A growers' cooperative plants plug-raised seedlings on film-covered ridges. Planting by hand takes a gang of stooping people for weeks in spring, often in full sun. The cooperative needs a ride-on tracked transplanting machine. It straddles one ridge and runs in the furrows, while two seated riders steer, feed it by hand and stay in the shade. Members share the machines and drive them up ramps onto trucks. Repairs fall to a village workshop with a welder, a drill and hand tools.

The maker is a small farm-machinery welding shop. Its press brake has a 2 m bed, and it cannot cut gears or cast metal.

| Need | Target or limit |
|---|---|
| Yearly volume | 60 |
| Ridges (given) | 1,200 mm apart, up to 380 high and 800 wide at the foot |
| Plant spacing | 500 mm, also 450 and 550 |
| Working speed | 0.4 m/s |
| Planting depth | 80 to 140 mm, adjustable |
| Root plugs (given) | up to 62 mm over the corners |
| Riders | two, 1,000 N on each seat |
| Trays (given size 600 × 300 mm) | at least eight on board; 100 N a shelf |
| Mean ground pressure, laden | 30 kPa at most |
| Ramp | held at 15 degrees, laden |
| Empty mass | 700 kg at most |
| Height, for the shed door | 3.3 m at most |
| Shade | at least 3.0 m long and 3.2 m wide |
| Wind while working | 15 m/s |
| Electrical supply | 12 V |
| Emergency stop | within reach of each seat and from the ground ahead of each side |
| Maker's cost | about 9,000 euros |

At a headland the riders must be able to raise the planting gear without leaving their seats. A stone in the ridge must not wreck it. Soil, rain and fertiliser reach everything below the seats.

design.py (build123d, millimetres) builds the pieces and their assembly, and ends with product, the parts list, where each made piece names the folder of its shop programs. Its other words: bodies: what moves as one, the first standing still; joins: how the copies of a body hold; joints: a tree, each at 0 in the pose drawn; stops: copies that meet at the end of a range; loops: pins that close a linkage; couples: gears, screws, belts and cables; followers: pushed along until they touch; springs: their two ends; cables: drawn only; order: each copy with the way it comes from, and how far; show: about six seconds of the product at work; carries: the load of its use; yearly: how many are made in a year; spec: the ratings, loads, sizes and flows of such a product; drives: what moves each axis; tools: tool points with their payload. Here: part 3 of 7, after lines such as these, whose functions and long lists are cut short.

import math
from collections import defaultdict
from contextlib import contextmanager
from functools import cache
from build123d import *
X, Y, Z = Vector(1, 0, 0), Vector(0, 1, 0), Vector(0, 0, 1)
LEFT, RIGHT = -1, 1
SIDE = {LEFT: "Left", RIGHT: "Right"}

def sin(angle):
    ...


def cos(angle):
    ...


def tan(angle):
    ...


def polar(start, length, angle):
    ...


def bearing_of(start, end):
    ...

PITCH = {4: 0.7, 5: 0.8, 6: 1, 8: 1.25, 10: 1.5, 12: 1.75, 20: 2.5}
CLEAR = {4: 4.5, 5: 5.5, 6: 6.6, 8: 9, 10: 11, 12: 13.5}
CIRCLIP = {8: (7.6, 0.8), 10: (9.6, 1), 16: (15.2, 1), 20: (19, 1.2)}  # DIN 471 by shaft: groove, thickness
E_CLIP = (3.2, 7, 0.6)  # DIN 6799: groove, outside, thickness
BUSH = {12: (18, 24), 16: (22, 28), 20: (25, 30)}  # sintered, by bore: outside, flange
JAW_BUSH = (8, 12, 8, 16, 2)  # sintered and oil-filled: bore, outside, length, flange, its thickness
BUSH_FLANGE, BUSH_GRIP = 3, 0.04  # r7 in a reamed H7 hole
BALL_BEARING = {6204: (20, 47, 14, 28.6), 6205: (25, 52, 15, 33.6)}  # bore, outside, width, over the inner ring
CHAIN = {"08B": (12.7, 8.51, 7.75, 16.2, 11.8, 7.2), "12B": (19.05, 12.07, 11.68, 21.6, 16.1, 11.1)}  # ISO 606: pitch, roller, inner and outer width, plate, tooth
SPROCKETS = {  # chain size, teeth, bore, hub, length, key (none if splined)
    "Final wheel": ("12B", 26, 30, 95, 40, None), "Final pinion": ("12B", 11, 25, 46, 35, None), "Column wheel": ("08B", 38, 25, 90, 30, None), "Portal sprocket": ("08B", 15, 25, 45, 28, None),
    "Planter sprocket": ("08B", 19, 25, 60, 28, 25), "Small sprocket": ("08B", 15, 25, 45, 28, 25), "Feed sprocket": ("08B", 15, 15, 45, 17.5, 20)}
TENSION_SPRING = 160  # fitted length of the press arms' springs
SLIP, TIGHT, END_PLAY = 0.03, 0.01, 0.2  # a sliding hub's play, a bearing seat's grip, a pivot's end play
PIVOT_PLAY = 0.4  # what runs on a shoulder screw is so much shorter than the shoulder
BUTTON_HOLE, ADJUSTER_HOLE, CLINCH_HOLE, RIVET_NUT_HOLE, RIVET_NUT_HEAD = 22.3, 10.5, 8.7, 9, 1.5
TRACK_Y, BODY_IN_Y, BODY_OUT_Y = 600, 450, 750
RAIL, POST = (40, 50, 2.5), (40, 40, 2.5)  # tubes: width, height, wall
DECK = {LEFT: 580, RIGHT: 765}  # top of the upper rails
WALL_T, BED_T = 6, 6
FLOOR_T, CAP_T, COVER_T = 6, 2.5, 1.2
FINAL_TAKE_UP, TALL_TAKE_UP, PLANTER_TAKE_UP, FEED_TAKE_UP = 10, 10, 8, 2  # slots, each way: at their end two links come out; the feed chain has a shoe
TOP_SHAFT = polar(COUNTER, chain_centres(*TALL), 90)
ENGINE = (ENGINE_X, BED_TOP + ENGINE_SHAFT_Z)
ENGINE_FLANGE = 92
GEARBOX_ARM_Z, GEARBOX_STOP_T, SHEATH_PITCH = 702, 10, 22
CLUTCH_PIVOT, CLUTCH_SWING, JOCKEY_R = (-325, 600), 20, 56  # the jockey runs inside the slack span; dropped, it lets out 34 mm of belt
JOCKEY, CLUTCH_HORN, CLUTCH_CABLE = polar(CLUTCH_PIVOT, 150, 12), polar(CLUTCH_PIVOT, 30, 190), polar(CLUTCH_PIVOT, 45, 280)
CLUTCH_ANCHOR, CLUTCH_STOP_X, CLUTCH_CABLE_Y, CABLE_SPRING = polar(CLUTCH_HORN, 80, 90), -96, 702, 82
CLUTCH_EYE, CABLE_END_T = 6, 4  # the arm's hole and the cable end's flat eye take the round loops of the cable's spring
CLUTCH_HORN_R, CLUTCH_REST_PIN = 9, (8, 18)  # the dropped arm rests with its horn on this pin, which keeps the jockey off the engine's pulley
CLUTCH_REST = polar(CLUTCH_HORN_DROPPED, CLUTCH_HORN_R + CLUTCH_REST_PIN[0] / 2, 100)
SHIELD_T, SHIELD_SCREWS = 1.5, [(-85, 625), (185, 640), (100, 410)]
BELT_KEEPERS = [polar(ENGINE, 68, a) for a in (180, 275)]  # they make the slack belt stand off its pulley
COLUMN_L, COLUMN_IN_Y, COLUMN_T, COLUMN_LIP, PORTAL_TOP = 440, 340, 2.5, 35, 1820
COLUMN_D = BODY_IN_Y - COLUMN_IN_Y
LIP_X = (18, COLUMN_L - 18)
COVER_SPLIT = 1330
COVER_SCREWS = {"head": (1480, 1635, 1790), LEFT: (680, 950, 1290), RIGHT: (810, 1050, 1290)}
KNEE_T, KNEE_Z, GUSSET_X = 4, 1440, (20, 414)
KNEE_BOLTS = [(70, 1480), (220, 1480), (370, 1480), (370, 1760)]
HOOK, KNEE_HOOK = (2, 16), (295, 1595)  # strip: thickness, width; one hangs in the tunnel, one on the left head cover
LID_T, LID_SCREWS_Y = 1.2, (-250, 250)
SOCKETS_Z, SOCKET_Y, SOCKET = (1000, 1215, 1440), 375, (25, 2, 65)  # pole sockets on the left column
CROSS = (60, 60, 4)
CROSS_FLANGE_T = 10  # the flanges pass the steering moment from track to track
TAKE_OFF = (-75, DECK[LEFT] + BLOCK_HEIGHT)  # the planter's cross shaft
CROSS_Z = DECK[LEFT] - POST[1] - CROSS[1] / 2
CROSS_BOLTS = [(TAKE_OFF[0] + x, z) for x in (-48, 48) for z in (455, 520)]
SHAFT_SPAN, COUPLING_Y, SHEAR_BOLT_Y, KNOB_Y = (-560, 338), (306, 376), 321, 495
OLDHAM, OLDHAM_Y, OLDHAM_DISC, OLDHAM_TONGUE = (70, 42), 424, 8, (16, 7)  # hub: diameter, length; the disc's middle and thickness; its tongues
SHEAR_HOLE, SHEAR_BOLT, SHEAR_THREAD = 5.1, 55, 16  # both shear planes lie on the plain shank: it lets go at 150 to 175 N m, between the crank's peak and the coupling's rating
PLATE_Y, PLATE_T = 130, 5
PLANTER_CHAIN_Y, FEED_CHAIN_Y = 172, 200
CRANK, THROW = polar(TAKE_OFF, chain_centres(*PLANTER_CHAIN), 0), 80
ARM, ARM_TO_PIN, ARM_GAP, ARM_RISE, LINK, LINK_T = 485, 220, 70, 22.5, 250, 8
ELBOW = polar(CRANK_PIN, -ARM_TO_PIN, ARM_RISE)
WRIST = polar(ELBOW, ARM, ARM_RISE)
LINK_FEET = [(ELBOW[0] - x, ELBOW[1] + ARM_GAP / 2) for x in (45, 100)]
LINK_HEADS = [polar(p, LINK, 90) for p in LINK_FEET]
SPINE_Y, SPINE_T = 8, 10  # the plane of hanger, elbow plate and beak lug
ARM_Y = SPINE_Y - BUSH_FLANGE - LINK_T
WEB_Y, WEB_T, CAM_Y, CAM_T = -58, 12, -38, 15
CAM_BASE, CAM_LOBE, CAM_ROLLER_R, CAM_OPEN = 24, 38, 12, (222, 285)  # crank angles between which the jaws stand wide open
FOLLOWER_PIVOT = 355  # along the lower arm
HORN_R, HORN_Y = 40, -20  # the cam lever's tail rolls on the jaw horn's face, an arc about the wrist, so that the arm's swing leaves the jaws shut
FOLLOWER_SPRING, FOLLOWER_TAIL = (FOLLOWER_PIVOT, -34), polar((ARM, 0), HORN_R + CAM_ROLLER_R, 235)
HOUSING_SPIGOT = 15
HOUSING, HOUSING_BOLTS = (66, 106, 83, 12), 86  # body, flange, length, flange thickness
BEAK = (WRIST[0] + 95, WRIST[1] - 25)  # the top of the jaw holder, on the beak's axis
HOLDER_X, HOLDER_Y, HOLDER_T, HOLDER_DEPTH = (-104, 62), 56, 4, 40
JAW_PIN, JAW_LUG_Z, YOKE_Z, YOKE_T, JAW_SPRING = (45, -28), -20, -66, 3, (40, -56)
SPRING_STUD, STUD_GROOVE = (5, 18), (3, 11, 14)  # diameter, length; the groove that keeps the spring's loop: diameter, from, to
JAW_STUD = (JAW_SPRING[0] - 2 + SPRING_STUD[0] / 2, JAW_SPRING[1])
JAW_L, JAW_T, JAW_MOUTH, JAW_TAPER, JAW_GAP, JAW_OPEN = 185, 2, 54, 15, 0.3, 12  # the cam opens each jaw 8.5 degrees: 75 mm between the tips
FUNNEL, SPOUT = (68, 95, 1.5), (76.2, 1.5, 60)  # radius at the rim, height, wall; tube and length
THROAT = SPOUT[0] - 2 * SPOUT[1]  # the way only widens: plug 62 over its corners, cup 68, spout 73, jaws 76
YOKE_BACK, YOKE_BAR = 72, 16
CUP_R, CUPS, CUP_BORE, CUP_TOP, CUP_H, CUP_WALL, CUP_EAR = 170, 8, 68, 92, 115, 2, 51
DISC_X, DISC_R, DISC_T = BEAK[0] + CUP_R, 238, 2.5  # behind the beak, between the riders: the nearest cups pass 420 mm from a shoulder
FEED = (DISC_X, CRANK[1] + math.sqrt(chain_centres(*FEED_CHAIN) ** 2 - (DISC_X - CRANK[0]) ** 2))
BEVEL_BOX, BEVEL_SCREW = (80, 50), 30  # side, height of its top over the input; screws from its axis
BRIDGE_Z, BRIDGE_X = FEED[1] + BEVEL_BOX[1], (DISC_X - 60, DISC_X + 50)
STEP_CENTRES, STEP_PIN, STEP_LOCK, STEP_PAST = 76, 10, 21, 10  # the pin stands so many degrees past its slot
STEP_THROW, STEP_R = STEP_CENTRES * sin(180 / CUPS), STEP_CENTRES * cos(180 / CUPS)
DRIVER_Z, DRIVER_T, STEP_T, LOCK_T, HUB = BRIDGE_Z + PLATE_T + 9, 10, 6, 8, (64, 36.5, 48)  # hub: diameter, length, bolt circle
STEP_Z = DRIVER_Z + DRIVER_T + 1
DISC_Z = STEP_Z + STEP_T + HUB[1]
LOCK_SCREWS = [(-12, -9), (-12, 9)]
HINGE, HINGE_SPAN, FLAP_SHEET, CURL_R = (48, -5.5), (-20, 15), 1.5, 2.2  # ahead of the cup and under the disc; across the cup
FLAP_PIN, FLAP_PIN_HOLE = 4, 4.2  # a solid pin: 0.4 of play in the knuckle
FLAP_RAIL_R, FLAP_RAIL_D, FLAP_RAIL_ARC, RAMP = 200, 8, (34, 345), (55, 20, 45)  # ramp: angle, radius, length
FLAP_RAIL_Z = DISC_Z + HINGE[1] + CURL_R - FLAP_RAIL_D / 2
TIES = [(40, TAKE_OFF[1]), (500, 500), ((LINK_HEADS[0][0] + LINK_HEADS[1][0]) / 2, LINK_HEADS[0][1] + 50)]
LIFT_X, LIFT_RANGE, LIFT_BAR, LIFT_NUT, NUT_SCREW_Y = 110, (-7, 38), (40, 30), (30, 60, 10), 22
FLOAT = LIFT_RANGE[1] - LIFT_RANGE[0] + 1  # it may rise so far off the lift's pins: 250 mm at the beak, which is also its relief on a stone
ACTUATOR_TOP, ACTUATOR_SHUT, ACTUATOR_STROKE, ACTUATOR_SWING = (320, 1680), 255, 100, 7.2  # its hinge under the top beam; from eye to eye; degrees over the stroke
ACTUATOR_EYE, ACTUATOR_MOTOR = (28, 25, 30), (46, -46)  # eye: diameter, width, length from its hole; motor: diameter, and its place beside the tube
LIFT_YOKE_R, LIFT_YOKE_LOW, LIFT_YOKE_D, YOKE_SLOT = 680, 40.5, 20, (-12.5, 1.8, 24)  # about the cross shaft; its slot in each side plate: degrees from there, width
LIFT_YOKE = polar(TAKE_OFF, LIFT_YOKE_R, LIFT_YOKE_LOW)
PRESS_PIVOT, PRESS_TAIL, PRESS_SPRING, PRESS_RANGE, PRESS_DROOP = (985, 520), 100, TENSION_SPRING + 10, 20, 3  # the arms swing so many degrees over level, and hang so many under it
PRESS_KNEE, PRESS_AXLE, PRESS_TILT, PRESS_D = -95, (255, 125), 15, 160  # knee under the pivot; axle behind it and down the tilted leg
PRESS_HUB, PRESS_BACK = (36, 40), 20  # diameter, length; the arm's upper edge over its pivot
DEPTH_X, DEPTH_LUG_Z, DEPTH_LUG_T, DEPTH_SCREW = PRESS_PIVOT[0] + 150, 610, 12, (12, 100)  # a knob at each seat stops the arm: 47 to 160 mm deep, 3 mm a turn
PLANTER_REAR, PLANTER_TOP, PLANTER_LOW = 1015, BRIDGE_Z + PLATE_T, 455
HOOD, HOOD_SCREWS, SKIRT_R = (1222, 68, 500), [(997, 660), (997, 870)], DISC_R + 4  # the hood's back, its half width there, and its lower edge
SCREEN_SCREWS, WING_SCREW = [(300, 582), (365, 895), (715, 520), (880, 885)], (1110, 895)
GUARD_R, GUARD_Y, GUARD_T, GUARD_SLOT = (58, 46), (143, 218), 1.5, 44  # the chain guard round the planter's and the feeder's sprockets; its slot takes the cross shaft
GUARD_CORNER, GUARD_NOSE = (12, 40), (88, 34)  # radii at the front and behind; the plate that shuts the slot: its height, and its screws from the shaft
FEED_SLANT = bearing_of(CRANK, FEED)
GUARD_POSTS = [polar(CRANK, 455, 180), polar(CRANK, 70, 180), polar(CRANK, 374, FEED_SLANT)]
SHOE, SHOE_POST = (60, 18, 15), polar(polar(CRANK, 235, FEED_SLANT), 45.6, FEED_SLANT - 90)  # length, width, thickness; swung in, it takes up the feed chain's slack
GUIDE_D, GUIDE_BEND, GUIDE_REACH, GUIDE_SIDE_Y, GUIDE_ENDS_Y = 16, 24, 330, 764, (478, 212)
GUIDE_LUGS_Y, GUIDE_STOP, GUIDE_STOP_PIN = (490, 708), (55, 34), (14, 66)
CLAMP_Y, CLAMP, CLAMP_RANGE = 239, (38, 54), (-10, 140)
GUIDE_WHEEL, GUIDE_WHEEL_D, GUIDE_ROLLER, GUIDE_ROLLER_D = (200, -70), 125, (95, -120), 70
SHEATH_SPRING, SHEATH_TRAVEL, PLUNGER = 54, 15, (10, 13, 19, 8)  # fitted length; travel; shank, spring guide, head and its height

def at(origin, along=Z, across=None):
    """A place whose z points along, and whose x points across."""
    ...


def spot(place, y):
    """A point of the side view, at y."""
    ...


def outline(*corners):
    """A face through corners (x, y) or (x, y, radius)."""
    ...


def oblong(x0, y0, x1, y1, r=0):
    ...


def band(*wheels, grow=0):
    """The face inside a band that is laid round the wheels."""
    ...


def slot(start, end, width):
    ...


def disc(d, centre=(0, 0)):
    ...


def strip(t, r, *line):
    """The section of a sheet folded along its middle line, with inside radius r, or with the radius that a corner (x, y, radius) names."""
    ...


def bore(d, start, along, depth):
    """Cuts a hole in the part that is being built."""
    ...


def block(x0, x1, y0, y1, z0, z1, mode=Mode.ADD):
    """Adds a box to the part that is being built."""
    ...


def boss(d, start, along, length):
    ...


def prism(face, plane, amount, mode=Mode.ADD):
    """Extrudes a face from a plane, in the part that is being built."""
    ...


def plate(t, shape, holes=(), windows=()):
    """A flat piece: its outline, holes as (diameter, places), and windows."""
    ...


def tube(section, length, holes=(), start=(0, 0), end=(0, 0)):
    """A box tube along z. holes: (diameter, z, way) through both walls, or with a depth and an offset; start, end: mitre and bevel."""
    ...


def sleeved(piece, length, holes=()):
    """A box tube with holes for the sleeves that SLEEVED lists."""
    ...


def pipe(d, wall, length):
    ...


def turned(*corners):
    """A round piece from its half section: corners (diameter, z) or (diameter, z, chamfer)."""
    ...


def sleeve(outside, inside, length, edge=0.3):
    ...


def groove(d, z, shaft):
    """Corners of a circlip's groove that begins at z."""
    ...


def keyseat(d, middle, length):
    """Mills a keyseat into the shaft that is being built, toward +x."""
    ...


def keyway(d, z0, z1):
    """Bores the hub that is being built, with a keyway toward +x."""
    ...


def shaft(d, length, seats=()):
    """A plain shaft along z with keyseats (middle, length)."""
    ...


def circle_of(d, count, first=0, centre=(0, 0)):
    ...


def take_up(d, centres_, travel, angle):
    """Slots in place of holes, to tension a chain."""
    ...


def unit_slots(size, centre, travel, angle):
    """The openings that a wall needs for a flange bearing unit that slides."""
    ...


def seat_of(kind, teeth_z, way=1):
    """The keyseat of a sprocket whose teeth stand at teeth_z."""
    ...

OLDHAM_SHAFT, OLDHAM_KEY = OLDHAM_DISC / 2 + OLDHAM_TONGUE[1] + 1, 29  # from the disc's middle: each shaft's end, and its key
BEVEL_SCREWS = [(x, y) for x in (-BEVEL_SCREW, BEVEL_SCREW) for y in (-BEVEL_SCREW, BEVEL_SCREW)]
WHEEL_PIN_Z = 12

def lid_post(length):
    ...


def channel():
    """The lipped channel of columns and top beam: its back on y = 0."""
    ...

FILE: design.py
def make_pole_socket():
    return pipe(*SOCKET)


def make_hook():
    """Its back is z = 0, and it hangs toward -y."""
    t, width = HOOK
    with BuildPart() as hook:
        prism(strip(t, t, (10, t / 2), (-38, t / 2), (-38, 20), (-24, 30)), Plane.YZ.offset(-width / 2), width)
        bore(CLEAR[6], (0, 0, 0), Z, t)
    return hook.part


BEAM_HALF, BEAM_Z = COLUMN_IN_Y - KNEE_T, PORTAL_TOP - COLUMN_D


def make_top_beam():
    with BuildPart() as beam:
        prism(channel(), Plane.XZ.offset(-BEAM_HALF), 2 * BEAM_HALF)
        for x in LIP_X:
            for y in LID_SCREWS_Y:
                bore(CLINCH_HOLE, (x, y, COLUMN_D), -Z, COLUMN_T)
    return beam.part


def make_knee_plate():
    return plate(KNEE_T, oblong(0, KNEE_Z, COLUMN_L, PORTAL_TOP, 4), [(CLEAR[10], KNEE_BOLTS), (CLEAR[6], [KNEE_HOOK])], unit_slots(205, TOP_SHAFT, TALL_TAKE_UP, 90))


def make_knee_gusset():
    return plate(WALL_T, outline((0, 0), (0, -245), (10, -245), (125, -10), (125, 0)))


def make_portal_lid():
    t, half = LID_T, BODY_IN_Y + COVER_T
    with BuildPart() as lid:
        prism(strip(t, t, (-2, -20), (-2, t / 2), (COLUMN_L + 2, t / 2), (COLUMN_L + 2, -20)), Plane.XZ.offset(-half), 2 * half)
        for x in LIP_X:
            for y in LID_SCREWS_Y:
                bore(CLEAR[6], (x, y, 0), Z, t)
    return lid.part


def column_cover(low, high, screws):
    return plate(COVER_T, oblong(4, low, COLUMN_L - 4, high, 3), [(CLEAR[6], [(x, z) for x in LIP_X for z in screws])])


def make_head_cover():
    return column_cover(COVER_SPLIT + 1, PORTAL_TOP - 1, COVER_SCREWS["head"])


def make_left_column_cover():
    return column_cover(DECK[LEFT] + 2, COVER_SPLIT, COVER_SCREWS[LEFT])


def make_right_column_cover():
    return column_cover(DECK[RIGHT] + 2, COVER_SPLIT, COVER_SCREWS[RIGHT])


# ---------------------------------------------------------------- cross beam with the lift's bracket
CROSS_HALF, RISER_L = BODY_IN_Y - CROSS_FLANGE_T, 140


def make_cross_beam():
    return tube(CROSS, 2 * CROSS_HALF)


def make_cross_beam_flange():
    return plate(CROSS_FLANGE_T, oblong(TAKE_OFF[0] - 66, 437, TAKE_OFF[0] + 66, 548, 10), [(CLEAR[10], CROSS_BOLTS), (10, [(TAKE_OFF[0], CROSS_Z)])])


def make_block_riser():
    return sleeved("Block riser", RISER_L)


LIFT_ARM_X, LIFT_FOOT_Z = TAKE_OFF[0] + CROSS[0] / 2, CROSS_Z + CROSS[1] / 2 + BUSH_FLANGE


def make_lift_bracket():
    return tube(CROSS, LIFT_X + 35 - LIFT_ARM_X, [(BUSH[16][0], LIFT_X - LIFT_ARM_X, Y)])


# ================================================================ belt clutch
ENGINE_BOLTS = circle_of(ENGINE_FLANGE, 4, 45, ENGINE)


def make_clutch_plate():
    """Its front limb carries the arm, its rear limb the sheath stop; the cable's spring lies between them."""
    (x, z), (px, pz), (ax, az), end, ledge = ENGINE, CLUTCH_PIVOT, CLUTCH_ANCHOR, CLUTCH_STOP_X + 8, CLUTCH_CABLE[1] - STOP_OUT
    shape = outline((x - 85, z - 20, 20), (x, z - 90, 20), (x + 55, z - 45, 20), (end, ledge - 22, 8), (end, ledge), (end - 24, ledge), (x + 50, z + 50, 30), (px - 20, z + 50, 15), (px - 20, pz - 28, 8),
                    (px + 18, pz - 18, 12), (px + 18, pz + 14, 12), (ax + 9, az + 10, 6), (ax - 12, az + 10, 6), (px - 54, pz, 30), (px - 54, z + 40, 30))
    return plate(LINK_T, shape, [(30, [ENGINE]), (CLEAR[8], ENGINE_BOLTS), (10, [CLUTCH_PIVOT]), (4, [CLUTCH_ANCHOR]), (CLUTCH_REST_PIN[0], [CLUTCH_REST]), (6, BELT_KEEPERS)])


def make_clutch_arm():
    """The cable pulls it into the belt; if the cable is let go or breaks, its spring and weight drop it onto its pin and the drive stops."""
    shape = band((*CLUTCH_PIVOT, 18), (*CLUTCH_HORN, CLUTCH_HORN_R), (*CLUTCH_CABLE, 8), (CLUTCH_CABLE[0] + 20, CLUTCH_CABLE[1] + 14, -12), (*JOCKEY, 13))
    return plate(LINK_T, shape, [(BUSH[12][0], [CLUTCH_PIVOT]), (10, [JOCKEY]), (4, [CLUTCH_HORN]), (CLUTCH_EYE, [CLUTCH_CABLE])])


STOP_T, STOP_OUT = 4, 12  # sheath stops: thickness, and the cable's distance from the plate that carries them


def make_sheath_stop():
    return plate(STOP_T, outline((0, -10), (2 * STOP_OUT, -10, 5), (2 * STOP_OUT, 10, 5), (0, 10)), [(ADJUSTER_HOLE, [(STOP_OUT, 0)])])


SPRINGS = {  # wire, outside, fitted length, coils, free length
    "Tension spring": (3.5, 28, TENSION_SPRING, 24, 130),  # 43 to 60 N on a press wheel, until its arm meets the depth screw and takes 190 N of the planter's weight
    "Cable spring": (3, 16, CABLE_SPRING, 16, 71),  # 220 N: 60 N in the belt's slack side, which needs 44
    "Sheath spring": (2.2, 18, SHEATH_SPRING, 12, 80),  # it gives at 110 N, after a drum has bitten with 100; latched it keeps 140 to 160 N on the arm
    "Jaw spring": (1.8, 13, 2 * JAW_SPRING[0] - 4, 22, 58),  # 53 N each: the two shut the jaws with 13 N at the tips
    "Return spring": (1.6, 12, 2 * JAW_SPRING[0] - 4, 26, 60)}


def coil(kind):
    wire, outside, fitted, *_ = SPRINGS[kind]
    return pipe(outside, wire, fitted)


def make_tension_spring():
    return coil("Tension spring")


def make_return_spring():
    return coil("Return spring")


def make_cable_spring():
    return coil("Cable spring")


def make_jaw_spring():
    return coil("Jaw spring")


def make_sheath_spring():
    return coil("Sheath spring")


def make_sheath_plunger():
    """z = 0 is the spring's seat. The sheath enters at its head, bottoms deep in the spring guide and only the wire runs on; the bore has the sheath's size all through"""
    (shank, guide, head, height), clip = PLUNGER, -GEARBOX_STOP_T - CIRCLIP[PLUNGER[0]][1] - 0.05
    d, top, floor = shank - SLIP, SHEATH_SPRING + height, SHEATH_TRAVEL + 5
    return turned((6.1, clip - 3), (d, clip - 3, 0.5), *groove(shank, clip, d), (d, SHEATH_TRAVEL), (guide, SHEATH_TRAVEL), (guide, SHEATH_SPRING), (head, SHEATH_SPRING), (head, top, 1),
                  (8, top), (8, floor), (6.1, floor - 0.6))


CABLE_END_L = 24


def make_cable_end():
    """Swaged to the clutch cable; the spring's rear loop is closed through its eye."""
    wire, outside, *_ = SPRINGS["Cable spring"]
    d = outside - 2 * wire
    with BuildPart() as end:
        add(turned((0, -9), (d, -9, 1), (d, 4, 1), (6, 4), (6, CABLE_END_L), (0, CABLE_END_L)))
        for way in SIDE:
            block(way * CABLE_END_T / 2, way * d, -d, d, -9, 1, Mode.SUBTRACT)
        bore(4, (-d / 2, 0, -3), X, d)
    return end.part


# ================================================================ planter: cross shaft and frame
def make_planter_shaft():
    start, end = SHAFT_SPAN
    with BuildPart() as part:
        add(shaft(25, end - start, [seat_of("Planter sprocket", -PLANTER_CHAIN_Y - start, -1)]))
        bore(SHEAR_HOLE, (-15, 0, SHEAR_BOLT_Y - start), X, 30)
        bore(6, (-15, 0, -KNOB_Y - 12 - start), X, 30)
    return part.part


COUPLING_D, COUPLING_SCREW = 45, 52


def make_shear_coupling():
    length = COUPLING_Y[1] - COUPLING_Y[0]
    with BuildPart() as part:
        add(sleeve(COUPLING_D, 25, length, 1))
        keyway(25, 0, length)
        bore(SHEAR_HOLE, (0, -30, SHEAR_BOLT_Y - COUPLING_Y[0]), Y, 60)
        bore(6, (0, 0, COUPLING_SCREW), Y, 30)
    return part.part

STUB_Y, STUB_KEYS_Y = (SHAFT_SPAN[1] + 4, OLDHAM_Y - OLDHAM_SHAFT), (COUPLING_Y[1] - 17, OLDHAM_Y - OLDHAM_KEY)


def make_coupling_stub():
    return shaft(25, STUB_Y[1] - STUB_Y[0], [(y - STUB_Y[0], 25) for y in STUB_KEYS_Y])


def make_timing_knob():
    """Turns the planter over by hand while it is timed."""
    with BuildPart() as knob:
        add(turned((25, 0, 0.5), (44, 0), (44, 22), (100, 22, 6), (100, 56), (92, 70), (72, 80), (25, 80, 0.5)))
        bore(6, (-30, 0, 12), X, 60)
    return knob.part


CRANK_BOLTS, FINGER_X = circle_of(HOUSING_BOLTS, 4, 45, CRANK), [DISC_X + way * math.sqrt(FLAP_RAIL_R**2 - (PLATE_Y + PLATE_T / 2) ** 2) for way in SIDE]
PRESS_PIN, LIFT_SLOT = polar(PRESS_PIVOT, PRESS_TAIL, 180 - PRESS_DROOP), (-PLANTER_TAKE_UP - 12, PLANTER_TAKE_UP + 11)
PRESS_ANCHOR = polar(PRESS_PIN, PRESS_SPRING, 65)
PEAK_FOOT, LID_FRONT = 570, 505  # where the side plate rises to its lifting slot; the lid runs on between the two


def make_planter_side():
    x, z = TAKE_OFF
    top, rear, rail = PLANTER_TOP, PLANTER_REAR, FLAP_RAIL_Z - FLAP_RAIL_D / 2
    fingers = [corner for f in FINGER_X[::-1] for corner in ((f + 16, top), (f + 6, rail), (f - 6, rail), (f - 16, top))]
    belly = [(LIFT_X - 100, z - 55, 60), (LIFT_X, z - FLOAT - 38, 90), (LIFT_X + 100, z - 55, 60)]
    tail = [(rear, DEPTH_LUG_Z - 60, 15), (DEPTH_X + 20, DEPTH_LUG_Z - 22, 8), (DEPTH_X + 20, DEPTH_LUG_Z), (rear, DEPTH_LUG_Z, 15)]
    outrigger = [(rear, top - 125, 25), (DISC_X - 30, top - 32, 60), (FINGER_X[1] + 16, top - 24, 8)]  # it carries the feeder
    shape = outline((x - 80, z - 55, 45), *belly, (400, z - 55, 60), (465, PLANTER_LOW, 25), (rear, PLANTER_LOW, 25), *tail, *outrigger, *fingers, (PEAK_FOOT, top, 30),
                    (500, 1036, 200), (405, 1128, 25), (215, z + 55, 60), (x - 80, z + 55, 45))
    windows = [outline((250, 610, 20), (560, 560, 20), (560, 700, 20), (610, 880, 20), (390, 880, 30)), oblong(740, 510, 850, 685, 25), oblong(905, 710, 970, 865, 25),
               outline((610, 725, 15), (860, 725, 20), (860, 875, 20), (655, 875, 15)),
               oblong(LIFT_X + LIFT_SLOT[0], z - 6 - FLOAT, LIFT_X + LIFT_SLOT[1], z + 6, 6), *unit_slots(205, TAKE_OFF, PLANTER_TAKE_UP, 0)]
    with BuildSketch(mode=Mode.PRIVATE) as arcs:
        SlotArc(Edge.make_circle(PRESS_TAIL, Plane(origin=PRESS_PIVOT), 180.25 - PRESS_DROOP, 181 + PRESS_RANGE), 9)
        SlotArc(Edge.make_circle(LIFT_YOKE_R, Plane(origin=TAKE_OFF), LIFT_YOKE_LOW + YOKE_SLOT[0], LIFT_YOKE_LOW + YOKE_SLOT[1]), YOKE_SLOT[2])
    holes = [(HOUSING[0] + 0.6, [CRANK]), (CLEAR[8], CRANK_BOLTS), (20.3, [PRESS_PIVOT]), (10.2, [PRESS_ANCHOR]), (CLEAR[6], HOOD_SCREWS), (6, [*SCREEN_SCREWS, WING_SCREW])]
    return plate(PLATE_T, shape, holes, [*windows, arcs.sketch])


def side_screen(holes=(), wing=()):
    """Covers the windows beside the linkage."""
    shape = outline((240, 567, 10), (470, 567, 30), (700, 498, 30), (862, 498, 10), (862, 578, 10), (982, 578, 10), *(wing or [(982, 908, 10)]), (345, 908, 15), (240, 660, 30))
    return plate(COVER_T, shape, [(HOUSING[1] + 2, [CRANK]), (20, [PRESS_ANCHOR]), (CLEAR[6], SCREEN_SCREWS), *holes])


def make_left_side_screen():
    """Its wing is the back of the chain guard, where that overhangs the side plate."""
    *_, end, knee, _, _ = guard_corners(GUARD_T)
    wing = [(982, knee[1] + (982 - knee[0]) * tan(FEED_SLANT)), end, (end[0] - (908 - end[1]) * tan(FEED_SLANT), 908, 20)]
    return side_screen([(40, [FEED]), (22, [*GUARD_POSTS[1:], SHOE_POST, HOOD_SCREWS[1]]), (CLEAR[6], [WING_SCREW])], wing)


def make_right_side_screen():
    return side_screen()


def make_beak_hood():
    """Shuts the planter's rear; the beak is watched through its slots."""
    t, (back, half, low), room = SHIELD_T, HOOD, BEVEL_BOX[0] / 2 + 3
    side = [(HOOD_SCREWS[0][0] - 15, PLATE_Y - t / 2), (PLANTER_REAR + 5, PLATE_Y - t / 2), (back, half, 12)]
    lean = -bearing_of(*side[1:])
    flank = Plane((DISC_X, -half - (back - DISC_X) * tan(lean), 0), x_dir=(cos(lean), sin(lean), 0), z_dir=(sin(lean), -cos(lean), 0))
    with BuildPart() as hood:
        prism(strip(t, t, *side, *[(x, -y, *r) for x, y, *r in side[::-1]]), Plane.XY.offset(low), BRIDGE_Z - 1 - low)
        prism(oblong(-room / cos(lean), FEED[1] - room, room / cos(lean), PLANTER_TOP), flank.offset(-t), 2 * t, Mode.SUBTRACT)  # for the feeder's gearbox
        for place in HOOD_SCREWS:
            bore(CLINCH_HOLE, spot(place, -PLATE_Y), Y, 2 * PLATE_Y)
        for z in range(660, 810, 16):
            prism(slot((25 - half, z), (half - 25, z), 7), Plane.YZ.offset(back - t), 2 * t, Mode.SUBTRACT)
    return hood.part


def make_planter_lid():
    """It lies on the side plates and the feeder's bridge, over linkage and hood, and is the floor of the skirt."""
    edge, inside, end = PLATE_Y + PLATE_T + 3, PLATE_Y - 4, BRIDGE_X[1] - DISC_X - 8
    shape = disc(2 * SKIRT_R + 8) + oblong(PEAK_FOOT + 20 - DISC_X, -edge, 0, edge, 5) + oblong(LID_FRONT - DISC_X, -inside, 0, inside, 5)
    well = outline((-226, -inside, 85), (end, -inside, 5), (end, inside, 5), (-226, inside, 85))
    fingers = [oblong(f - DISC_X - 19, way * (inside - 12), f - DISC_X + 19, way * edge) for f in FINGER_X for way in SIDE]
    drains = [slot((-90, way * y), (90, way * y), 7) for way in SIDE for y in (160, 185, 210)]
    return plate(COVER_T, shape, windows=[well, *fingers, *drains])


def make_disc_skirt():
    """Stands round the disc's edge, its flaps and the step wheel."""
    with BuildPart() as skirt:
        add(pipe(2 * (SKIRT_R + COVER_T), COVER_T, DISC_Z + DISC_T - PLANTER_TOP - COVER_T))
        block(0, 2 * SKIRT_R, -0.2, 0.2, 0, DISC_Z, Mode.SUBTRACT)  # welded seam
    return skirt.part


SHOE_Y = FEED_CHAIN_Y - SHOE[2] / 2


def make_shoe_post():
    return lid_post(SHOE_Y - PLATE_Y - PLATE_T)


def make_chain_shoe():
    length, width, t = SHOE
    return plate(t, slot((0, 0), (length, 0), width), [(CLEAR[6], [(0, 0)])])


def make_planter_tie():
    return tube(POST, 2 * PLATE_Y)


def make_link_hanger():
    (x1, z), (x0, _) = LINK_HEADS
    top = TIES[2][1] - POST[1] / 2
    return plate(SPINE_T, outline((x0 - 20, z - 20, 15), (x1 + 20, z - 20, 15), (x1 + 20, top, 8), (x0 - 20, top, 8)), [(10, LINK_HEADS)])


def make_feeder_bridge():
    screws = [(x, y - STEP_CENTRES) for x, y in BEVEL_SCREWS]
    return plate(PLATE_T, oblong(BRIDGE_X[0] - DISC_X, -PLATE_Y, BRIDGE_X[1] - DISC_X, PLATE_Y), [(CLEAR[10], [(0, 0)]), (22, [(0, -STEP_CENTRES)])], take_up(CLEAR[6], screws, FEED_TAKE_UP, 0))


GUARD_FRONT = TAKE_OFF[0] - GUARD_R[0] - PLANTER_TAKE_UP / 2
GUARD_NOSE_SCREWS = [(-GUARD_Y[1] + 22, TAKE_OFF[1] + way * GUARD_NOSE[1]) for way in SIDE]


def guard_corners(grow=0):
    """Round both chains, from the upper lip of the slot to the lower one; grow: beyond the rim's middle line."""
    (r, feed_r), z, (nose, corner) = (r + grow for r in GUARD_R), TAKE_OFF[1], (r + 2 * grow for r in GUARD_CORNER)
    front, knee, end = GUARD_FRONT - grow, r / cos(FEED_SLANT / 2), polar(FEED, feed_r, FEED_SLANT)
    return [(front, z + GUARD_SLOT / 2), (front, z + r, nose), (*polar(CRANK, knee, 90 + FEED_SLANT / 2), GUARD_CORNER[1]), (*polar(end, feed_r, FEED_SLANT + 90), corner),
            (*polar(end, r, FEED_SLANT - 90), corner), (*polar(CRANK, knee, FEED_SLANT / 2 - 90), corner), (front, z - r, nose), (front, z - GUARD_SLOT / 2)]


def make_chain_guard_rim():
    with BuildPart() as rim:
        prism(strip(GUARD_T, 0, *guard_corners()), Plane.XY, GUARD_Y[1] - GUARD_Y[0])
        for y, z in GUARD_NOSE_SCREWS:
            bore(CLINCH_HOLE, (GUARD_FRONT - GUARD_T, z, -y - GUARD_Y[0]), X, 2 * GUARD_T)
    return rim.part


def make_chain_guard_lid():
    upper, *corners, lower = guard_corners(GUARD_T / 2)
    end = TAKE_OFF[0] + GUARD_SLOT / 2
    return plate(GUARD_T, outline(upper, *corners, lower, (end, lower[1], 20), (end, upper[1], 20)), [(CLEAR[6], GUARD_POSTS)])


def make_chain_guard_nose():
    """Shuts the slot in rim and lid once the guard is on: 10 mm are left round the shaft."""
    t, (x, z), height = GUARD_T, TAKE_OFF, GUARD_NOSE[0]
    front, side = GUARD_FRONT - t, -GUARD_Y[1] - 3 * t
    with BuildPart() as nose:
        prism(strip(t, t, (front, -GUARD_Y[0]), (front, side), (x + 5, side)), Plane.XY.offset(z - height / 2), height)
        prism(slot((x, z), (x + 20, z), GUARD_SLOT), Plane.XZ.offset(-side - t), 2 * t, Mode.SUBTRACT)
        for y, screw_z in GUARD_NOSE_SCREWS:
            bore(CLEAR[6], (front - t, y, screw_z), X, 2 * t)
    return nose.part


RAIL_START = Vector(*polar((0, 0), FLAP_RAIL_R, FLAP_RAIL_ARC[1]))
RAIL_HEADING = Vector(sin(FLAP_RAIL_ARC[1]), -cos(FLAP_RAIL_ARC[1]))


def make_flap_rail():
    """A ring with a gap over the funnel, and a ramp that shuts the flaps again."""
    first, last = FLAP_RAIL_ARC
    end, way = Vector(*polar((0, 0), FLAP_RAIL_R, first)), Vector(sin(first), -cos(first))
    angle, r, length = RAMP
    knee = [end + way * r * sin(a) - Z * r * (1 - cos(a)) for a in (angle / 2, angle)]
    with BuildPart() as rail:
        with BuildLine():
            Line(RAIL_START - RAIL_HEADING * 5, RAIL_START)
            ThreePointArc(RAIL_START, polar((0, 0), FLAP_RAIL_R, (first + last) / 2), end)
            ThreePointArc(end, *knee)
            Line(knee[1], knee[1] + (way * cos(angle) - Z * sin(angle)) * length)
        with BuildSketch(Plane(RAIL_START - RAIL_HEADING * 5, z_dir=RAIL_HEADING)):
            Circle(FLAP_RAIL_D / 2)
        sweep()
    return rail.part


# ---------------------------------------------------------------- lift
BAR_Z = TAKE_OFF[1] - LIFT_BAR[1] / 2
SCREW_COLLAR, SCREW_END = BAR_Z - LIFT_NUT[2] + LIFT_RANGE[0] - LIFT_FOOT_Z, BAR_Z + LIFT_BAR[1] + LIFT_RANGE[1] - LIFT_FOOT_Z
SCREW_CLIP = -CROSS[1] - 2 * BUSH_FLANGE - END_PLAY


def make_lift_screw():
    d = 16 - SLIP
    with BuildPart() as screw:
        add(turned((0, SCREW_CLIP - 5), (d, SCREW_CLIP - 5, 1), *groove(16, SCREW_CLIP - 1.1, d), (d, 0), (30, 0, 0.5), (30, SCREW_COLLAR, 0.5), (16.4, SCREW_COLLAR),
                   (16.4, SCREW_COLLAR + 5), (20, SCREW_COLLAR + 5), (20, SCREW_END, 1.5), (d, SCREW_END), (d, SCREW_END + 34, 1), (0, SCREW_END + 34)))
        bore(5, (-10, 0, SCREW_END + WHEEL_PIN_Z), X, 20)
    return screw.part


def make_lift_nut():
    body, flange, t = LIFT_NUT
    with BuildPart() as nut:
        add(turned((20, -t), (flange, -t, 0.5), (flange, 0), (body - 0.1, 0), (body - 0.1, 20, 1), (20, 20)))
        for way in SIDE:
            bore(CLEAR[6], (0, way * NUT_SCREW_Y, -t), Z, t)
    return nut.part


LIFT_BAR_L = 2 * PLATE_Y - 2


def make_lift_bar():
    w, h = LIFT_BAR
    with BuildPart() as bar:
        Box(w, h, LIFT_BAR_L)
        bore(LIFT_NUT[0], (0, -h / 2, 0), Y, h)
        for way in SIDE:
            bore(6, (0, -h / 2, way * NUT_SCREW_Y), Y, h)
            bore(10, (0, 0, way * LIFT_BAR_L / 2), -Z * way, 22)
    return bar.part


ACTUATOR_OUT, ACTUATOR_ROD = ACTUATOR_SHUT + ACTUATOR_STROKE, (22, 70)  # the rod's diameter, and where it begins when it is run in
LIFT_LINK_L, ACTUATOR_GLAND = math.dist(ACTUATOR_TOP, LIFT_YOKE) - ACTUATOR_OUT, (0, -85, 42)


def clevis(z, way):
    """Adds a slotted eye to the part that is being built; way: from its hole toward its root."""
    d, width, length = ACTUATOR_EYE
    prism(outline((-d / 2, z + way * length), (-d / 2, z - way * d / 2, d / 2), (d / 2, z - way * d / 2, d / 2), (d / 2, z + way * length)), Plane.XZ.offset(-width / 2), width)
    gap = WALL_T + PIVOT_PLAY * (way > 0)
    block(-d, d, -gap / 2, gap / 2, z - way * d, z + way * 18, Mode.SUBTRACT)
    bore(12.1, (0, -width / 2, z), Y, width)


def make_lift_actuator():
    """It hangs by its eye, with z toward the rod."""
    (motor, y), (rod, start), end = ACTUATOR_MOTOR, ACTUATOR_ROD, ACTUATOR_SHUT - ACTUATOR_EYE[2]
    with BuildPart() as case:
        clevis(0, 1)
        prism(band((0, 0, 22), (0, y, motor / 2 + 2)), Plane.XY.offset(22), 40)  # gear case
        boss(40, (0, 0, end), -Z, end - 62)
        boss(motor, (0, y, 62), Z, 98)
        boss(15, ACTUATOR_GLAND, Y, 20)
        bore(rod + 0.1, (0, 0, end), -Z, end - start + 2)
    return case.part


def make_lift_actuator_rod():
    d, start = ACTUATOR_ROD
    with BuildPart() as rod:
        boss(d, (0, 0, start + ACTUATOR_STROKE), Z, ACTUATOR_SHUT - ACTUATOR_EYE[2] - start)
        clevis(ACTUATOR_OUT, -1)
    return rod.part


def make_actuator_lug():
    """It spans the top beam's underside, from web to web."""
    (x, z), front, rear = ACTUATOR_TOP, 8, COLUMN_L - 8
    return plate(WALL_T, outline((front, BEAM_Z), (front, BEAM_Z - 12), (x - 25, z - 8, 30), (x, z - 17, 25), (x + 25, z - 8, 30), (rear, BEAM_Z - 12), (rear, BEAM_Z)), [(12.1, [ACTUATOR_TOP])])


def make_lift_link():
    return plate(WALL_T, band((0, 0, 14), (LIFT_LINK_L, 0, 17)), [(CLEAR[12], [(0, 0)]), (LIFT_YOKE_D + 0.3, [(LIFT_LINK_L, 0)])])


def make_lift_yoke():
    half = [(0, 22), (10, 22), (10, 0), (LIFT_YOKE_D, 0, 1)]
    return turned(*half, *[(d, LIFT_BAR_L - z, *edge) for d, z, *edge in half[::-1]])


# ---------------------------------------------------------------- crank and links
HOUSING_Y = -PLATE_Y - HOUSING_SPIGOT
JOURNAL_Y = HOUSING_Y + HOUSING[2]
CRANK_END_Y = -FEED_CHAIN_Y - CHAIN["08B"][5] / 2
CRANK_HUBS = SPROCKETS["Small sprocket"][4] + SPROCKETS["Planter sprocket"][4]
HUB_END_Y = CRANK_END_Y + CRANK_HUBS


def make_crank_housing():
    body, flange, length, t = HOUSING
    seat, width = BALL_BEARING[6205][1] - 2 * TIGHT, BALL_BEARING[6205][2]
    with BuildPart() as housing:
        add(turned((seat, 0, 0.5), (body, 0, 1), (body, HOUSING_SPIGOT), (flange, HOUSING_SPIGOT, 0.5), (flange, HOUSING_SPIGOT + t, 1), (body, HOUSING_SPIGOT + t), (body, length, 1),
                   (seat, length, 0.5), (seat, length - width), (seat - 5, length - width), (seat - 5, width), (seat, width)))
        for x, y in circle_of(HOUSING_BOLTS, 4, 45):
            bore(8, (x, y, HOUSING_SPIGOT), Z, t)
    return housing.part


CRANK_KEY = (CRANK_HUBS / 2 - 0.5, 50)


def make_crank_shaft():
    seat, collar, web = (y - CRANK_END_Y - 0.5 for y in (HOUSING_Y - 1, JOURNAL_Y, WEB_Y))
    with BuildPart() as part:
        add(turned((0, 22), (8, 22), (8, 0), (25 - SLIP, 0, 1), (25 - SLIP, seat - 1), (25 + TIGHT, seat), (25 + TIGHT, collar), (32, collar), (32, web),
                   (24.9, web), (24.9, web + WEB_T, 1.5), (0, web + WEB_T)))
        keyseat(25, *CRANK_KEY)
    return part.part


def make_crank_web():
    return plate(WEB_T, band((0, 0, 27), (THROW, 0, 24)), [(25, [(0, 0)]), (20, [(THROW, 0)])])


PIN_BUSH_L = 15
PIN_CLIP = ARM_Y + PIN_BUSH_L - BUSH_FLANGE + END_PLAY - WEB_Y


def make_crank_pin():
    d, cam = 20 - SLIP, CAM_Y - WEB_Y
    with BuildPart() as pin:
        add(turned((0, 0), (19.9, 0, 1.5), (19.9, WEB_T), (28, WEB_T), (28, cam), (d, cam), *groove(20, PIN_CLIP, d), (d, PIN_CLIP + 5, 1), (0, PIN_CLIP + 5)))
        keyseat(20, cam + CAM_T / 2, 12)
    return pin.part


def spacer(outside, shaft_d, length):
    return sleeve(outside, shaft_d + 0.5, length)


def make_bearing_spacer():
    return spacer(32, 25, HOUSING[2] - 2 * BALL_BEARING[6205][2])


def make_cam_spacer():
    return spacer(26, 20, ARM_Y - BUSH_FLANGE - END_PLAY - CAM_Y - CAM_T)


def make_sprocket_spacer():
    return plate(2.5, disc(33), [(25.4, [(0, 0)])])


def arm_angle(crank):
    """The lower arm's slope when the crank has turned so far from the top."""
    return math.degrees(math.asin((CRANK[1] + THROW * cos(crank) - ELBOW[1]) / ARM_TO_PIN))


CAM_ROLLER = (ARM_TO_PIN, -CAM_BASE - CAM_ROLLER_R)  # in the lower arm's frame
FOLLOWER_ANCHOR = polar(FOLLOWER_SPRING, 2 * JAW_SPRING[0], 155)


def make_jaw_cam():
    """Its keyway points along the crank; the lobe meets the roller from the bottom of the stroke until the beak is over the plant."""
    first, last = (180 + arm_angle(a) - a for a in CAM_OPEN[::-1])
    nose, flank = 12, 42
    with BuildPart() as cam:
        with BuildSketch():
            with BuildLine():
                ends = [[polar((0, 0), CAM_BASE, a + way * flank), polar((0, 0), CAM_LOBE, a)] for a, way in ((first, -1), (last, 1))]
                ThreePointArc(ends[0][1], polar((0, 0), CAM_LOBE, (first + last) / 2), ends[1][1])
                ThreePointArc(ends[1][0], polar((0, 0), CAM_BASE, (first + last) / 2 + 180), ends[0][0])
                for foot, top in ends:
                    Line(foot, top)
            make_face()
            fillet(vertices(), nose)
        extrude(amount=CAM_T)
        keyway(20, 0, CAM_T)
    return cam.part


def link(length, waist=13, bulge=()):
    half = [(x, r) for x, r in bulge]
    return outline((-17, -17, 17), (30, -17, 20), (50, -waist, 20), *[(x, -r, 60) for x, r in half], (length - 50, -waist, 20), (length - 30, -17, 20), (length + 17, -17, 17),
                   (length + 17, 17, 17), (length - 30, 17, 20), (length - 50, waist, 20), *[(x, r, 60) for x, r in half], (50, waist, 20), (30, 17, 20), (-17, 17, 17))


def make_lower_arm():
    return plate(LINK_T, link(ARM, 15, [(ARM_TO_PIN, 24)]), [(BUSH[12][0], [(0, 0), (ARM, 0)]), (BUSH[20][0], [(ARM_TO_PIN, 0)]), (10, [(FOLLOWER_PIVOT, 0)]), (4, [FOLLOWER_ANCHOR])])


def make_upper_arm():
    return plate(LINK_T, link(ARM), [(BUSH[12][0], [(0, 0), (ARM, 0)])])


def make_swing_link():
    return plate(LINK_T, link(LINK), [(BUSH[12][0], [(0, 0), (LINK, 0)])])


def make_elbow_plate():
    pins = [ELBOW, polar(ELBOW, ARM_GAP, 90), *LINK_FEET]
    return plate(SPINE_T, band(*[(*p, 18) for p in (pins[0], pins[1], pins[3])]), [(10, pins)])


def make_cam_lever():
    pivot = (FOLLOWER_PIVOT, 0)
    shape = band((*CAM_ROLLER, 13), (*FOLLOWER_TAIL, 13), (*pivot, 17), (FOLLOWER_ANCHOR[0], 25, -40))
    return plate(LINK_T, shape, [(BUSH[12][0], [pivot]), (10, [CAM_ROLLER, FOLLOWER_TAIL]), (4, [FOLLOWER_SPRING])])


def make_cam_roller():
    return sleeve(2 * CAM_ROLLER_R, 12, 20 - PIVOT_PLAY, 0.5)


# ---------------------------------------------------------------- beak, with z = 0 on top of the holder
BEAK_WRIST, BAR_SEAT = (WRIST[0] - BEAK[0], WRIST[1] - BEAK[1]), (10 - YOKE_BACK, YOKE_Z + YOKE_T + YOKE_BAR / 2)


def make_jaw_holder():
    t, side, (front, rear) = HOLDER_T, HOLDER_Y - HOLDER_T / 2, HOLDER_X
    with BuildPart() as holder:
        prism(strip(t, t, (-side, -HOLDER_DEPTH), (-side, -t / 2), (side, -t / 2), (side, -HOLDER_DEPTH)), Plane.YZ.offset(front), rear - front)
        prism(oblong(front - 10, -2 * HOLDER_Y, -JAW_PIN[0] - 13, ARM_Y, 5), Plane.XY, -HOLDER_DEPTH, Mode.SUBTRACT)  # for the horn and the cam lever
        bore(SPOUT[0] + 0.4, (0, 0, 0), -Z, t)
        for way in SIDE:
            bore(8, (way * JAW_PIN[0], -HOLDER_Y, JAW_PIN[1]), Y, 2 * HOLDER_Y)
    return holder.part


def make_beak_lug():
    x, z = BEAK_WRIST
    return plate(SPINE_T, outline((x - 6, 0), (x + 45, 0), (x + 18, z + ARM_GAP + 18, 16), (x - 18, z + ARM_GAP + 18, 16), (x - 18, 14, 8)), [(10, [(x, z), (x, z + ARM_GAP)])])


FUNNEL_PROFILE = [(THROAT / 2, 0), (FUNNEL[0] - FUNNEL[2], FUNNEL[1])]  # its inside
FUNNEL_LEAN = bearing_of(*FUNNEL_PROFILE)


def make_funnel():
    """A plain cone, which runs into the spout without a ledge."""
    with BuildPart() as funnel:
        with BuildSketch(Plane.XZ):
            add(outline(*FUNNEL_PROFILE, polar(FUNNEL_PROFILE[1], FUNNEL[2], FUNNEL_LEAN - 90), (THROAT / 2 + FUNNEL[2] / sin(FUNNEL_LEAN), 0)))
        revolve(axis=Axis.Z)
    return funnel.part


def make_spout():
    return pipe(*SPOUT)


JAW_BUSH_Y, JAW_BARREL = (HOLDER_Y + END_PLAY, HOLDER_Y + END_PLAY + JAW_BUSH[2]), JAW_BUSH[2] - JAW_BUSH[4]
YOKE_Y = {"Front": JAW_BUSH_Y[0] + JAW_BUSH[4], "Rear": JAW_BUSH_Y[1] - JAW_BUSH[4] - YOKE_T}  # inside their ears; the front bushes have their flanges inside, the rear ones outside
FORK_T, FORK_GAP, FORK_ANGLE = 5, JAW_BUSH[1] + 0.3, bearing_of((0, JAW_LUG_Z), JAW_PIN)


def yoke(name):
    """Carries a jaw on +x. The front one has a bronze roller on each side, which runs in a fork on the rear one, so that both open alike."""
    t, side, back, tip = YOKE_T, YOKE_Y[name] + YOKE_T / 2, YOKE_BACK, (0, JAW_LUG_Z)
    nose = [(-10, JAW_LUG_Z + 10, 9), (-10, JAW_LUG_Z - 10, 9), (14, YOKE_Z + 26)] if name == "Front" else [(14, JAW_LUG_Z + 10, 3)]
    ear = outline((14, YOKE_Z), (back, YOKE_Z), (back, JAW_PIN[1] + 14, 12), *nose)
    with BuildPart() as part:
        prism(strip(t, t, (-side, 0), (-side, YOKE_Z + t / 2), (side, YOKE_Z + t / 2), (side, 0)), Plane.YZ.offset(-12), back + 12)
        prism(ear, Plane.XZ.offset(-70), 140, Mode.INTERSECT)
        notch = JAW_MOUTH - 2
        prism(outline((notch, 0, 3), (0, notch), (0, -notch)), Plane.XY.offset(YOKE_Z), t, Mode.SUBTRACT)
        for d, place in [(JAW_BUSH[1], JAW_PIN), (SPRING_STUD[0], JAW_STUD)] + [(JAW_BUSH[0], tip)] * (name == "Front"):
            bore(d, spot(place, -70), Y, 140)
    return part.part


def make_front_yoke():
    return yoke("Front")


def make_rear_yoke():
    return yoke("Rear")


def make_jaw_fork():
    """The roller's middle is the origin; its outline is milled."""
    half = FORK_GAP / 2
    return plate(FORK_T, outline((-8, -13, 3), (33, -13, 3), (33, 13, 3), (-8, 13, 3), (-8, half, 2), (10, half, half), (10, -half, half), (-8, -half, 2)))


STUD_CLIP = YOKE_T + JAW_BUSH[2] + 2 * END_PLAY


def make_roller_stud():
    d = JAW_BUSH[0] - SLIP
    return turned((0, 0), (d, 0, 1), *groove(8, STUD_CLIP, d), (d, STUD_CLIP + 3.5, 0.6), (0, STUD_CLIP + 3.5))


def make_spring_stud():
    (d, length), (floor, start, end) = SPRING_STUD, STUD_GROOVE
    d -= SLIP
    return turned((0, 0), (d, 0, 0.6), (d, start), (floor, start), (floor, end), (d, end), (d, length, 0.6), (0, length))


YOKE_BAR_L = 2 * YOKE_Y["Front"] - 0.2


def make_yoke_bar():
    """Takes the horn's moment into both ears of the front yoke."""
    return turned((0, 0), (YOKE_BAR, 0, 2), (YOKE_BAR, YOKE_BAR_L, 2), (0, YOKE_BAR_L))


def make_jaw_horn():
    (x, z), (top_x, top_z), r = BAR_SEAT, BEAK_WRIST, HORN_R
    shape = outline((x - 14, z + 3), (x + 15, z + 3), (top_x + 12, top_z + 4, 20), (top_x - r, top_z + 4, 3), (top_x - r, top_z - r, r), (top_x + 6, top_z - r, 6))
    return plate(LINK_T, shape, [(YOKE_BAR + 0.2, [BAR_SEAT])])


def make_jaw():
    """One bend along z; its two leaves taper to the tip, and meet those of the other jaw."""
    t, length, mouth = JAW_T, JAW_L / cos(JAW_TAPER), JAW_MOUTH - JAW_GAP
    edge = [((mouth + z * sin(JAW_TAPER)) / cos(JAW_TAPER) * 2**0.5, z) for z in (-mouth * sin(JAW_TAPER), -length)]
    top = -t / 2**0.5 * tan(JAW_TAPER)
    with BuildPart() as jaw:
        prism(strip(t, t, (t / 2**0.5 - 50, -50), (t / 2**0.5, 0), (t / 2**0.5 - 50, 50)), Plane.XY.offset(-length), length + top)
        for way in SIDE:
            waste = [(t, top), *edge, (90, -length), (90, top)]
            prism(outline(*[(u, way * z) for u, z in waste]), Plane((0, 0, 0), x_dir=(-1, way, 0), z_dir=(1, way, 0)).offset(-1), t + 2, Mode.SUBTRACT)
    return jaw.part


JAW_PIN_L = 2 * (JAW_BUSH_Y[1] + END_PLAY)


def make_jaw_pin(stock=0):
    d, edge = JAW_BUSH[0] - SLIP + stock, 0.6 + stock / 2
    return turned((0, -3.5), (d, -3.5, edge), *groove(8, -0.9, d), *groove(8, JAW_PIN_L, d), (d, JAW_PIN_L + 3.5, edge), (0, JAW_PIN_L + 3.5))


# ---------------------------------------------------------------- feeder
HUB_BOLTS, CUP_ANGLES = circle_of(HUB[2], 3, 30), [360 * k / CUPS for k in range(CUPS)]
SPINDLE_COLLAR = STEP_Z + STEP_T - BUSH_FLANGE - BRIDGE_Z - PLATE_T
SPINDLE_CLIP = SPINDLE_COLLAR + HUB[1] + 2 * BUSH_FLANGE + END_PLAY


def make_disc_spindle():
    d = 20 - SLIP
    return turned((0, 20), (10, 20), (10, 0), (30, 0, 0.5), (30, SPINDLE_COLLAR), (d, SPINDLE_COLLAR), *groove(20, SPINDLE_CLIP, d), (d, SPINDLE_CLIP + 5, 1), (0, SPINDLE_CLIP + 5))


def make_disc_hub():
    with BuildPart() as hub:
        add(sleeve(HUB[0], BUSH[20][0], HUB[1], 0.5))
        for x, y in HUB_BOLTS:
            bore(CLEAR[6], (x, y, 0), Z, HUB[1])
    return hub.part


def make_step_wheel():
    """A Geneva wheel: one slot for each cup."""
    slots = [slot(polar((0, 0), STEP_CENTRES - STEP_THROW, a + 180 / CUPS), polar((0, 0), STEP_CENTRES + 10, a + 180 / CUPS), STEP_PIN + 0.8) for a in CUP_ANGLES]
    return plate(STEP_T, disc(2 * STEP_R), [(34, [(0, 0)]), (6, HUB_BOLTS), (2 * STEP_LOCK, circle_of(2 * STEP_CENTRES, CUPS))], slots)


def make_step_driver():
    with BuildPart() as driver:
        add(plate(DRIVER_T, band((0, 0, 23), (STEP_THROW, 0, 11)), [(STEP_PIN - SLIP, [(STEP_THROW, 0)]), (4, LOCK_SCREWS)]))
        keyway(15, 0, DRIVER_T)
        bore(5, (0, 0, DRIVER_T / 2), Y, 30)
    return driver.part


def make_step_lock():
    return plate(LOCK_T, disc(2 * STEP_LOCK - 1.4), [(CLEAR[4], LOCK_SCREWS), (2 * STEP_R + 4, [(STEP_CENTRES, 0)])])


def make_cup_disc():
    ears = [polar((0, 0), CUP_R + way * CUP_EAR, a) for a in CUP_ANGLES for way in SIDE]
    return plate(DISC_T, disc(2 * DISC_R), [(34, [(0, 0)]), (CLEAR[6], HUB_BOLTS), (CUP_BORE, circle_of(2 * CUP_R, CUPS)), (CLEAR[5], ears)])


def make_flap_bracket():
    t, (inner, outer) = FLAP_SHEET, HINGE_SPAN
    with BuildPart() as bracket:
        prism(strip(t, t, (inner + t / 2, -11), (inner + t / 2, -t / 2), (outer - t / 2, -t / 2), (outer - t / 2, -11)), Plane.XZ.offset(-6), 12)
        bore(FLAP_PIN_HOLE, (inner, 0, HINGE[1]), X, outer - inner)
    return bracket.part


FLAP_PIN_CLIP = HINGE_SPAN[1] - HINGE_SPAN[0] + 2 * END_PLAY


def make_flap_pin():
    """Drawn rod, with an E-clip outside each ear."""
    d, (floor, _, t) = FLAP_PIN, E_CLIP
    half = [(0, -2.5), (d, -2.5, 0.4), (d, -t - 0.1), (floor, -t - 0.1), (floor, 0), (d, 0)]
    return turned(*half, *[(size, FLAP_PIN_CLIP - z, *edge) for size, z, *edge in half[::-1]])


def make_cup_flap():
    """Its knuckle lies on the x axis; it trails behind, under the cup."""
    t, (inner, outer), ahead = FLAP_SHEET, (HINGE_SPAN[0] + 3.5, HINGE_SPAN[1] - 3.5), HINGE[0]
    shape = outline((-35, -ahead - 36, 15), (39, -ahead - 36, 6), (39, -16, 6), (outer, -11), (outer, 0), (inner, 0), (inner, -11), (-35, -22, 8))
    with BuildPart() as flap:
        prism(shape, Plane.XY.offset(CURL_R), t)
        revolve(Plane.XZ * oblong(inner, CURL_R, outer, CURL_R + t), Axis((0, 0, 0), -X), 280)
    return flap.part


CUP_FOOT = 3.5


def cup_room():
    return turned((0, 0), (CUP_BORE, 0), (CUP_TOP - 2 * CUP_WALL, CUP_H), (0, CUP_H))


def make_cup():
    with BuildPart() as cup:
        prism(band((CUP_EAR, 0, 9), (0, 0.5, CUP_BORE / 2 + 6), (-CUP_EAR, 0, 9), (0, -0.5, CUP_BORE / 2 + 6)), Plane.XY, CUP_FOOT)
        draft = outline((-43, 0), (43, 0), (43, CUP_FOOT - 0.7), (5, CUP_FOOT), (-5, CUP_FOOT), (-43, CUP_FOOT - 0.7))
        prism(draft, Plane.YZ.offset(-70), 140, Mode.INTERSECT)
        add(turned((0, 0), (CUP_BORE + 2 * CUP_WALL, 0), (CUP_TOP, CUP_H), (0, CUP_H)))
        fillet(cup.faces().filter_by(GeomType.CONE)[0].edges().filter_by(lambda edge: edge.bounding_box().max.Z < 2 * CUP_FOOT), 1)
        add(cup_room(), mode=Mode.SUBTRACT)
        for way in SIDE:
            bore(CLEAR[5], (way * CUP_EAR, 0, 0), Z, CUP_FOOT)
    return cup.part

# ---------------------------------------------------------------- press arms
def press_leg(s):
    """The tilted leg's middle plane at the axle, in the arm's frame."""
    return at(Vector(PRESS_AXLE[0], 0, PRESS_KNEE) + Vector(0, -s * sin(PRESS_TILT), -cos(PRESS_TILT)) * PRESS_AXLE[1], (0, -s * cos(PRESS_TILT), sin(PRESS_TILT)))


def press_arm(s):
    """Its pivot is the origin, in the middle of the plate."""
    t, x, (_, reach) = LINK_T, PRESS_AXLE[0], PRESS_AXLE
    shape = outline((-PRESS_TAIL - 14, -12, 10), (0, -29, 40), (x - 22, -20, 15), (x - 22, -300), (x + 22, -300), (x + 22, PRESS_BACK, 25), (60, PRESS_BACK, 40), (0, 29, 40), (-PRESS_TAIL - 14, 12, 10))
    with BuildPart() as arm:
        prism(strip(t, 1.5 * t, (0, 30), (0, PRESS_KNEE), polar((0, PRESS_KNEE), reach + 20, -90 - s * PRESS_TILT)), Plane.YZ.offset(-150), 450)
        prism(shape, Plane.XZ.offset(-60), 120, Mode.INTERSECT)
        for d, place in ((PRESS_HUB[0] + 0.4, 0), (8, -PRESS_TAIL)):
            bore(d, (place, -t / 2, 0), Y, t)
        with Locations(press_leg(s)):
            Cylinder(5, t, mode=Mode.SUBTRACT)
    return arm.part


def make_left_press_arm():
    return press_arm(LEFT)


def make_right_press_arm():
    return press_arm(RIGHT)


PRESS_CLIP, PRESS_Y = PLATE_T + PRESS_HUB[1] + 2 * BUSH_FLANGE + END_PLAY, PLATE_Y + PLATE_T + BUSH_FLANGE + LINK_T / 2
DEPTH_TIP = (DEPTH_X + DEPTH_SCREW[0] / 2 - 0.6 * PITCH[12] - PRESS_PIVOT[0]) * tan(PRESS_RANGE) + PRESS_BACK / cos(PRESS_RANGE)  # over the pivot, at the deepest setting
DEPTH_LOW = PRESS_BACK / cos(PRESS_DROOP) - (DEPTH_X - DEPTH_SCREW[0] / 2 + 0.6 * PITCH[12] - PRESS_PIVOT[0]) * tan(PRESS_DROOP)  # likewise, on the hanging arm
DEPTH_RANGE = (PRESS_PIVOT[1] + DEPTH_TIP - DEPTH_LUG_Z - DEPTH_LUG_T - 1, DEPTH_TIP - DEPTH_LOW)  # from out of its lug to down on the hanging arm


def make_press_hub():
    return sleeve(PRESS_HUB[0], BUSH[20][0], PRESS_HUB[1], 0.5)


def make_press_pivot():
    d = 20 - SLIP
    return turned((0, 0), (d, 0, 1.5), *groove(20, PRESS_CLIP, d), (d, PRESS_CLIP + 5, 1), (0, PRESS_CLIP + 5))


def make_depth_lug():
    return plate(DEPTH_LUG_T, outline((-18, PLATE_Y - PRESS_Y), (18, PLATE_Y - PRESS_Y), (18, 18, 14), (-18, 18, 14)), [(DEPTH_SCREW[0], [(0, 0)])])


# ================================================================ ridge guides
GUIDE_LEGS = [GUIDE_SIDE_Y - y for y in GUIDE_ENDS_Y]
GUIDE_PINS = [(0, GUIDE_LUGS_Y[0] - 2.6), (0, GUIDE_LUGS_Y[0] + LINK_T + 2.6), (-GUIDE_REACH, CLAMP_Y + CLAMP_RANGE[0] - 2), (-GUIDE_REACH, CLAMP_Y + CLAMP[1] + CLAMP_RANGE[1] + 2)]


def make_guide_rod():
    with BuildPart() as rod:
        with BuildLine():
            FilletPolyline((0, GUIDE_ENDS_Y[0]), (0, GUIDE_SIDE_Y), (-GUIDE_REACH, GUIDE_SIDE_Y), (-GUIDE_REACH, GUIDE_ENDS_Y[1]), radius=GUIDE_BEND)
        with BuildSketch(Plane((0, GUIDE_ENDS_Y[0], 0), z_dir=Y)):
            Circle(GUIDE_D / 2)
        sweep()
        for x, y in GUIDE_PINS:
            bore(4, (x, y, -10), Z, 20)
    return rod.part


CLAMP_SCREWS, CLAMP_PLATE = (22, 45), 2


def make_guide_clamp():
    with BuildPart() as clamp:
        add(sleeve(CLAMP[0], GUIDE_D + 0.3, CLAMP[1], 0.5))
        for z in CLAMP_SCREWS:
            bore(10, (0, 0, z), X, CLAMP[0])
    return clamp.part


def make_guide_bracket():
    shape = band((0, 0, 29), (*GUIDE_ROLLER, 16), (*GUIDE_WHEEL, 16))
    return plate(LINK_T, shape, [(CLAMP[0] + 0.4, [(0, 0)]), (10, [GUIDE_WHEEL, GUIDE_ROLLER])], [outline((42, -28, 5), (100, -98, 8), (165, -72, 5))])
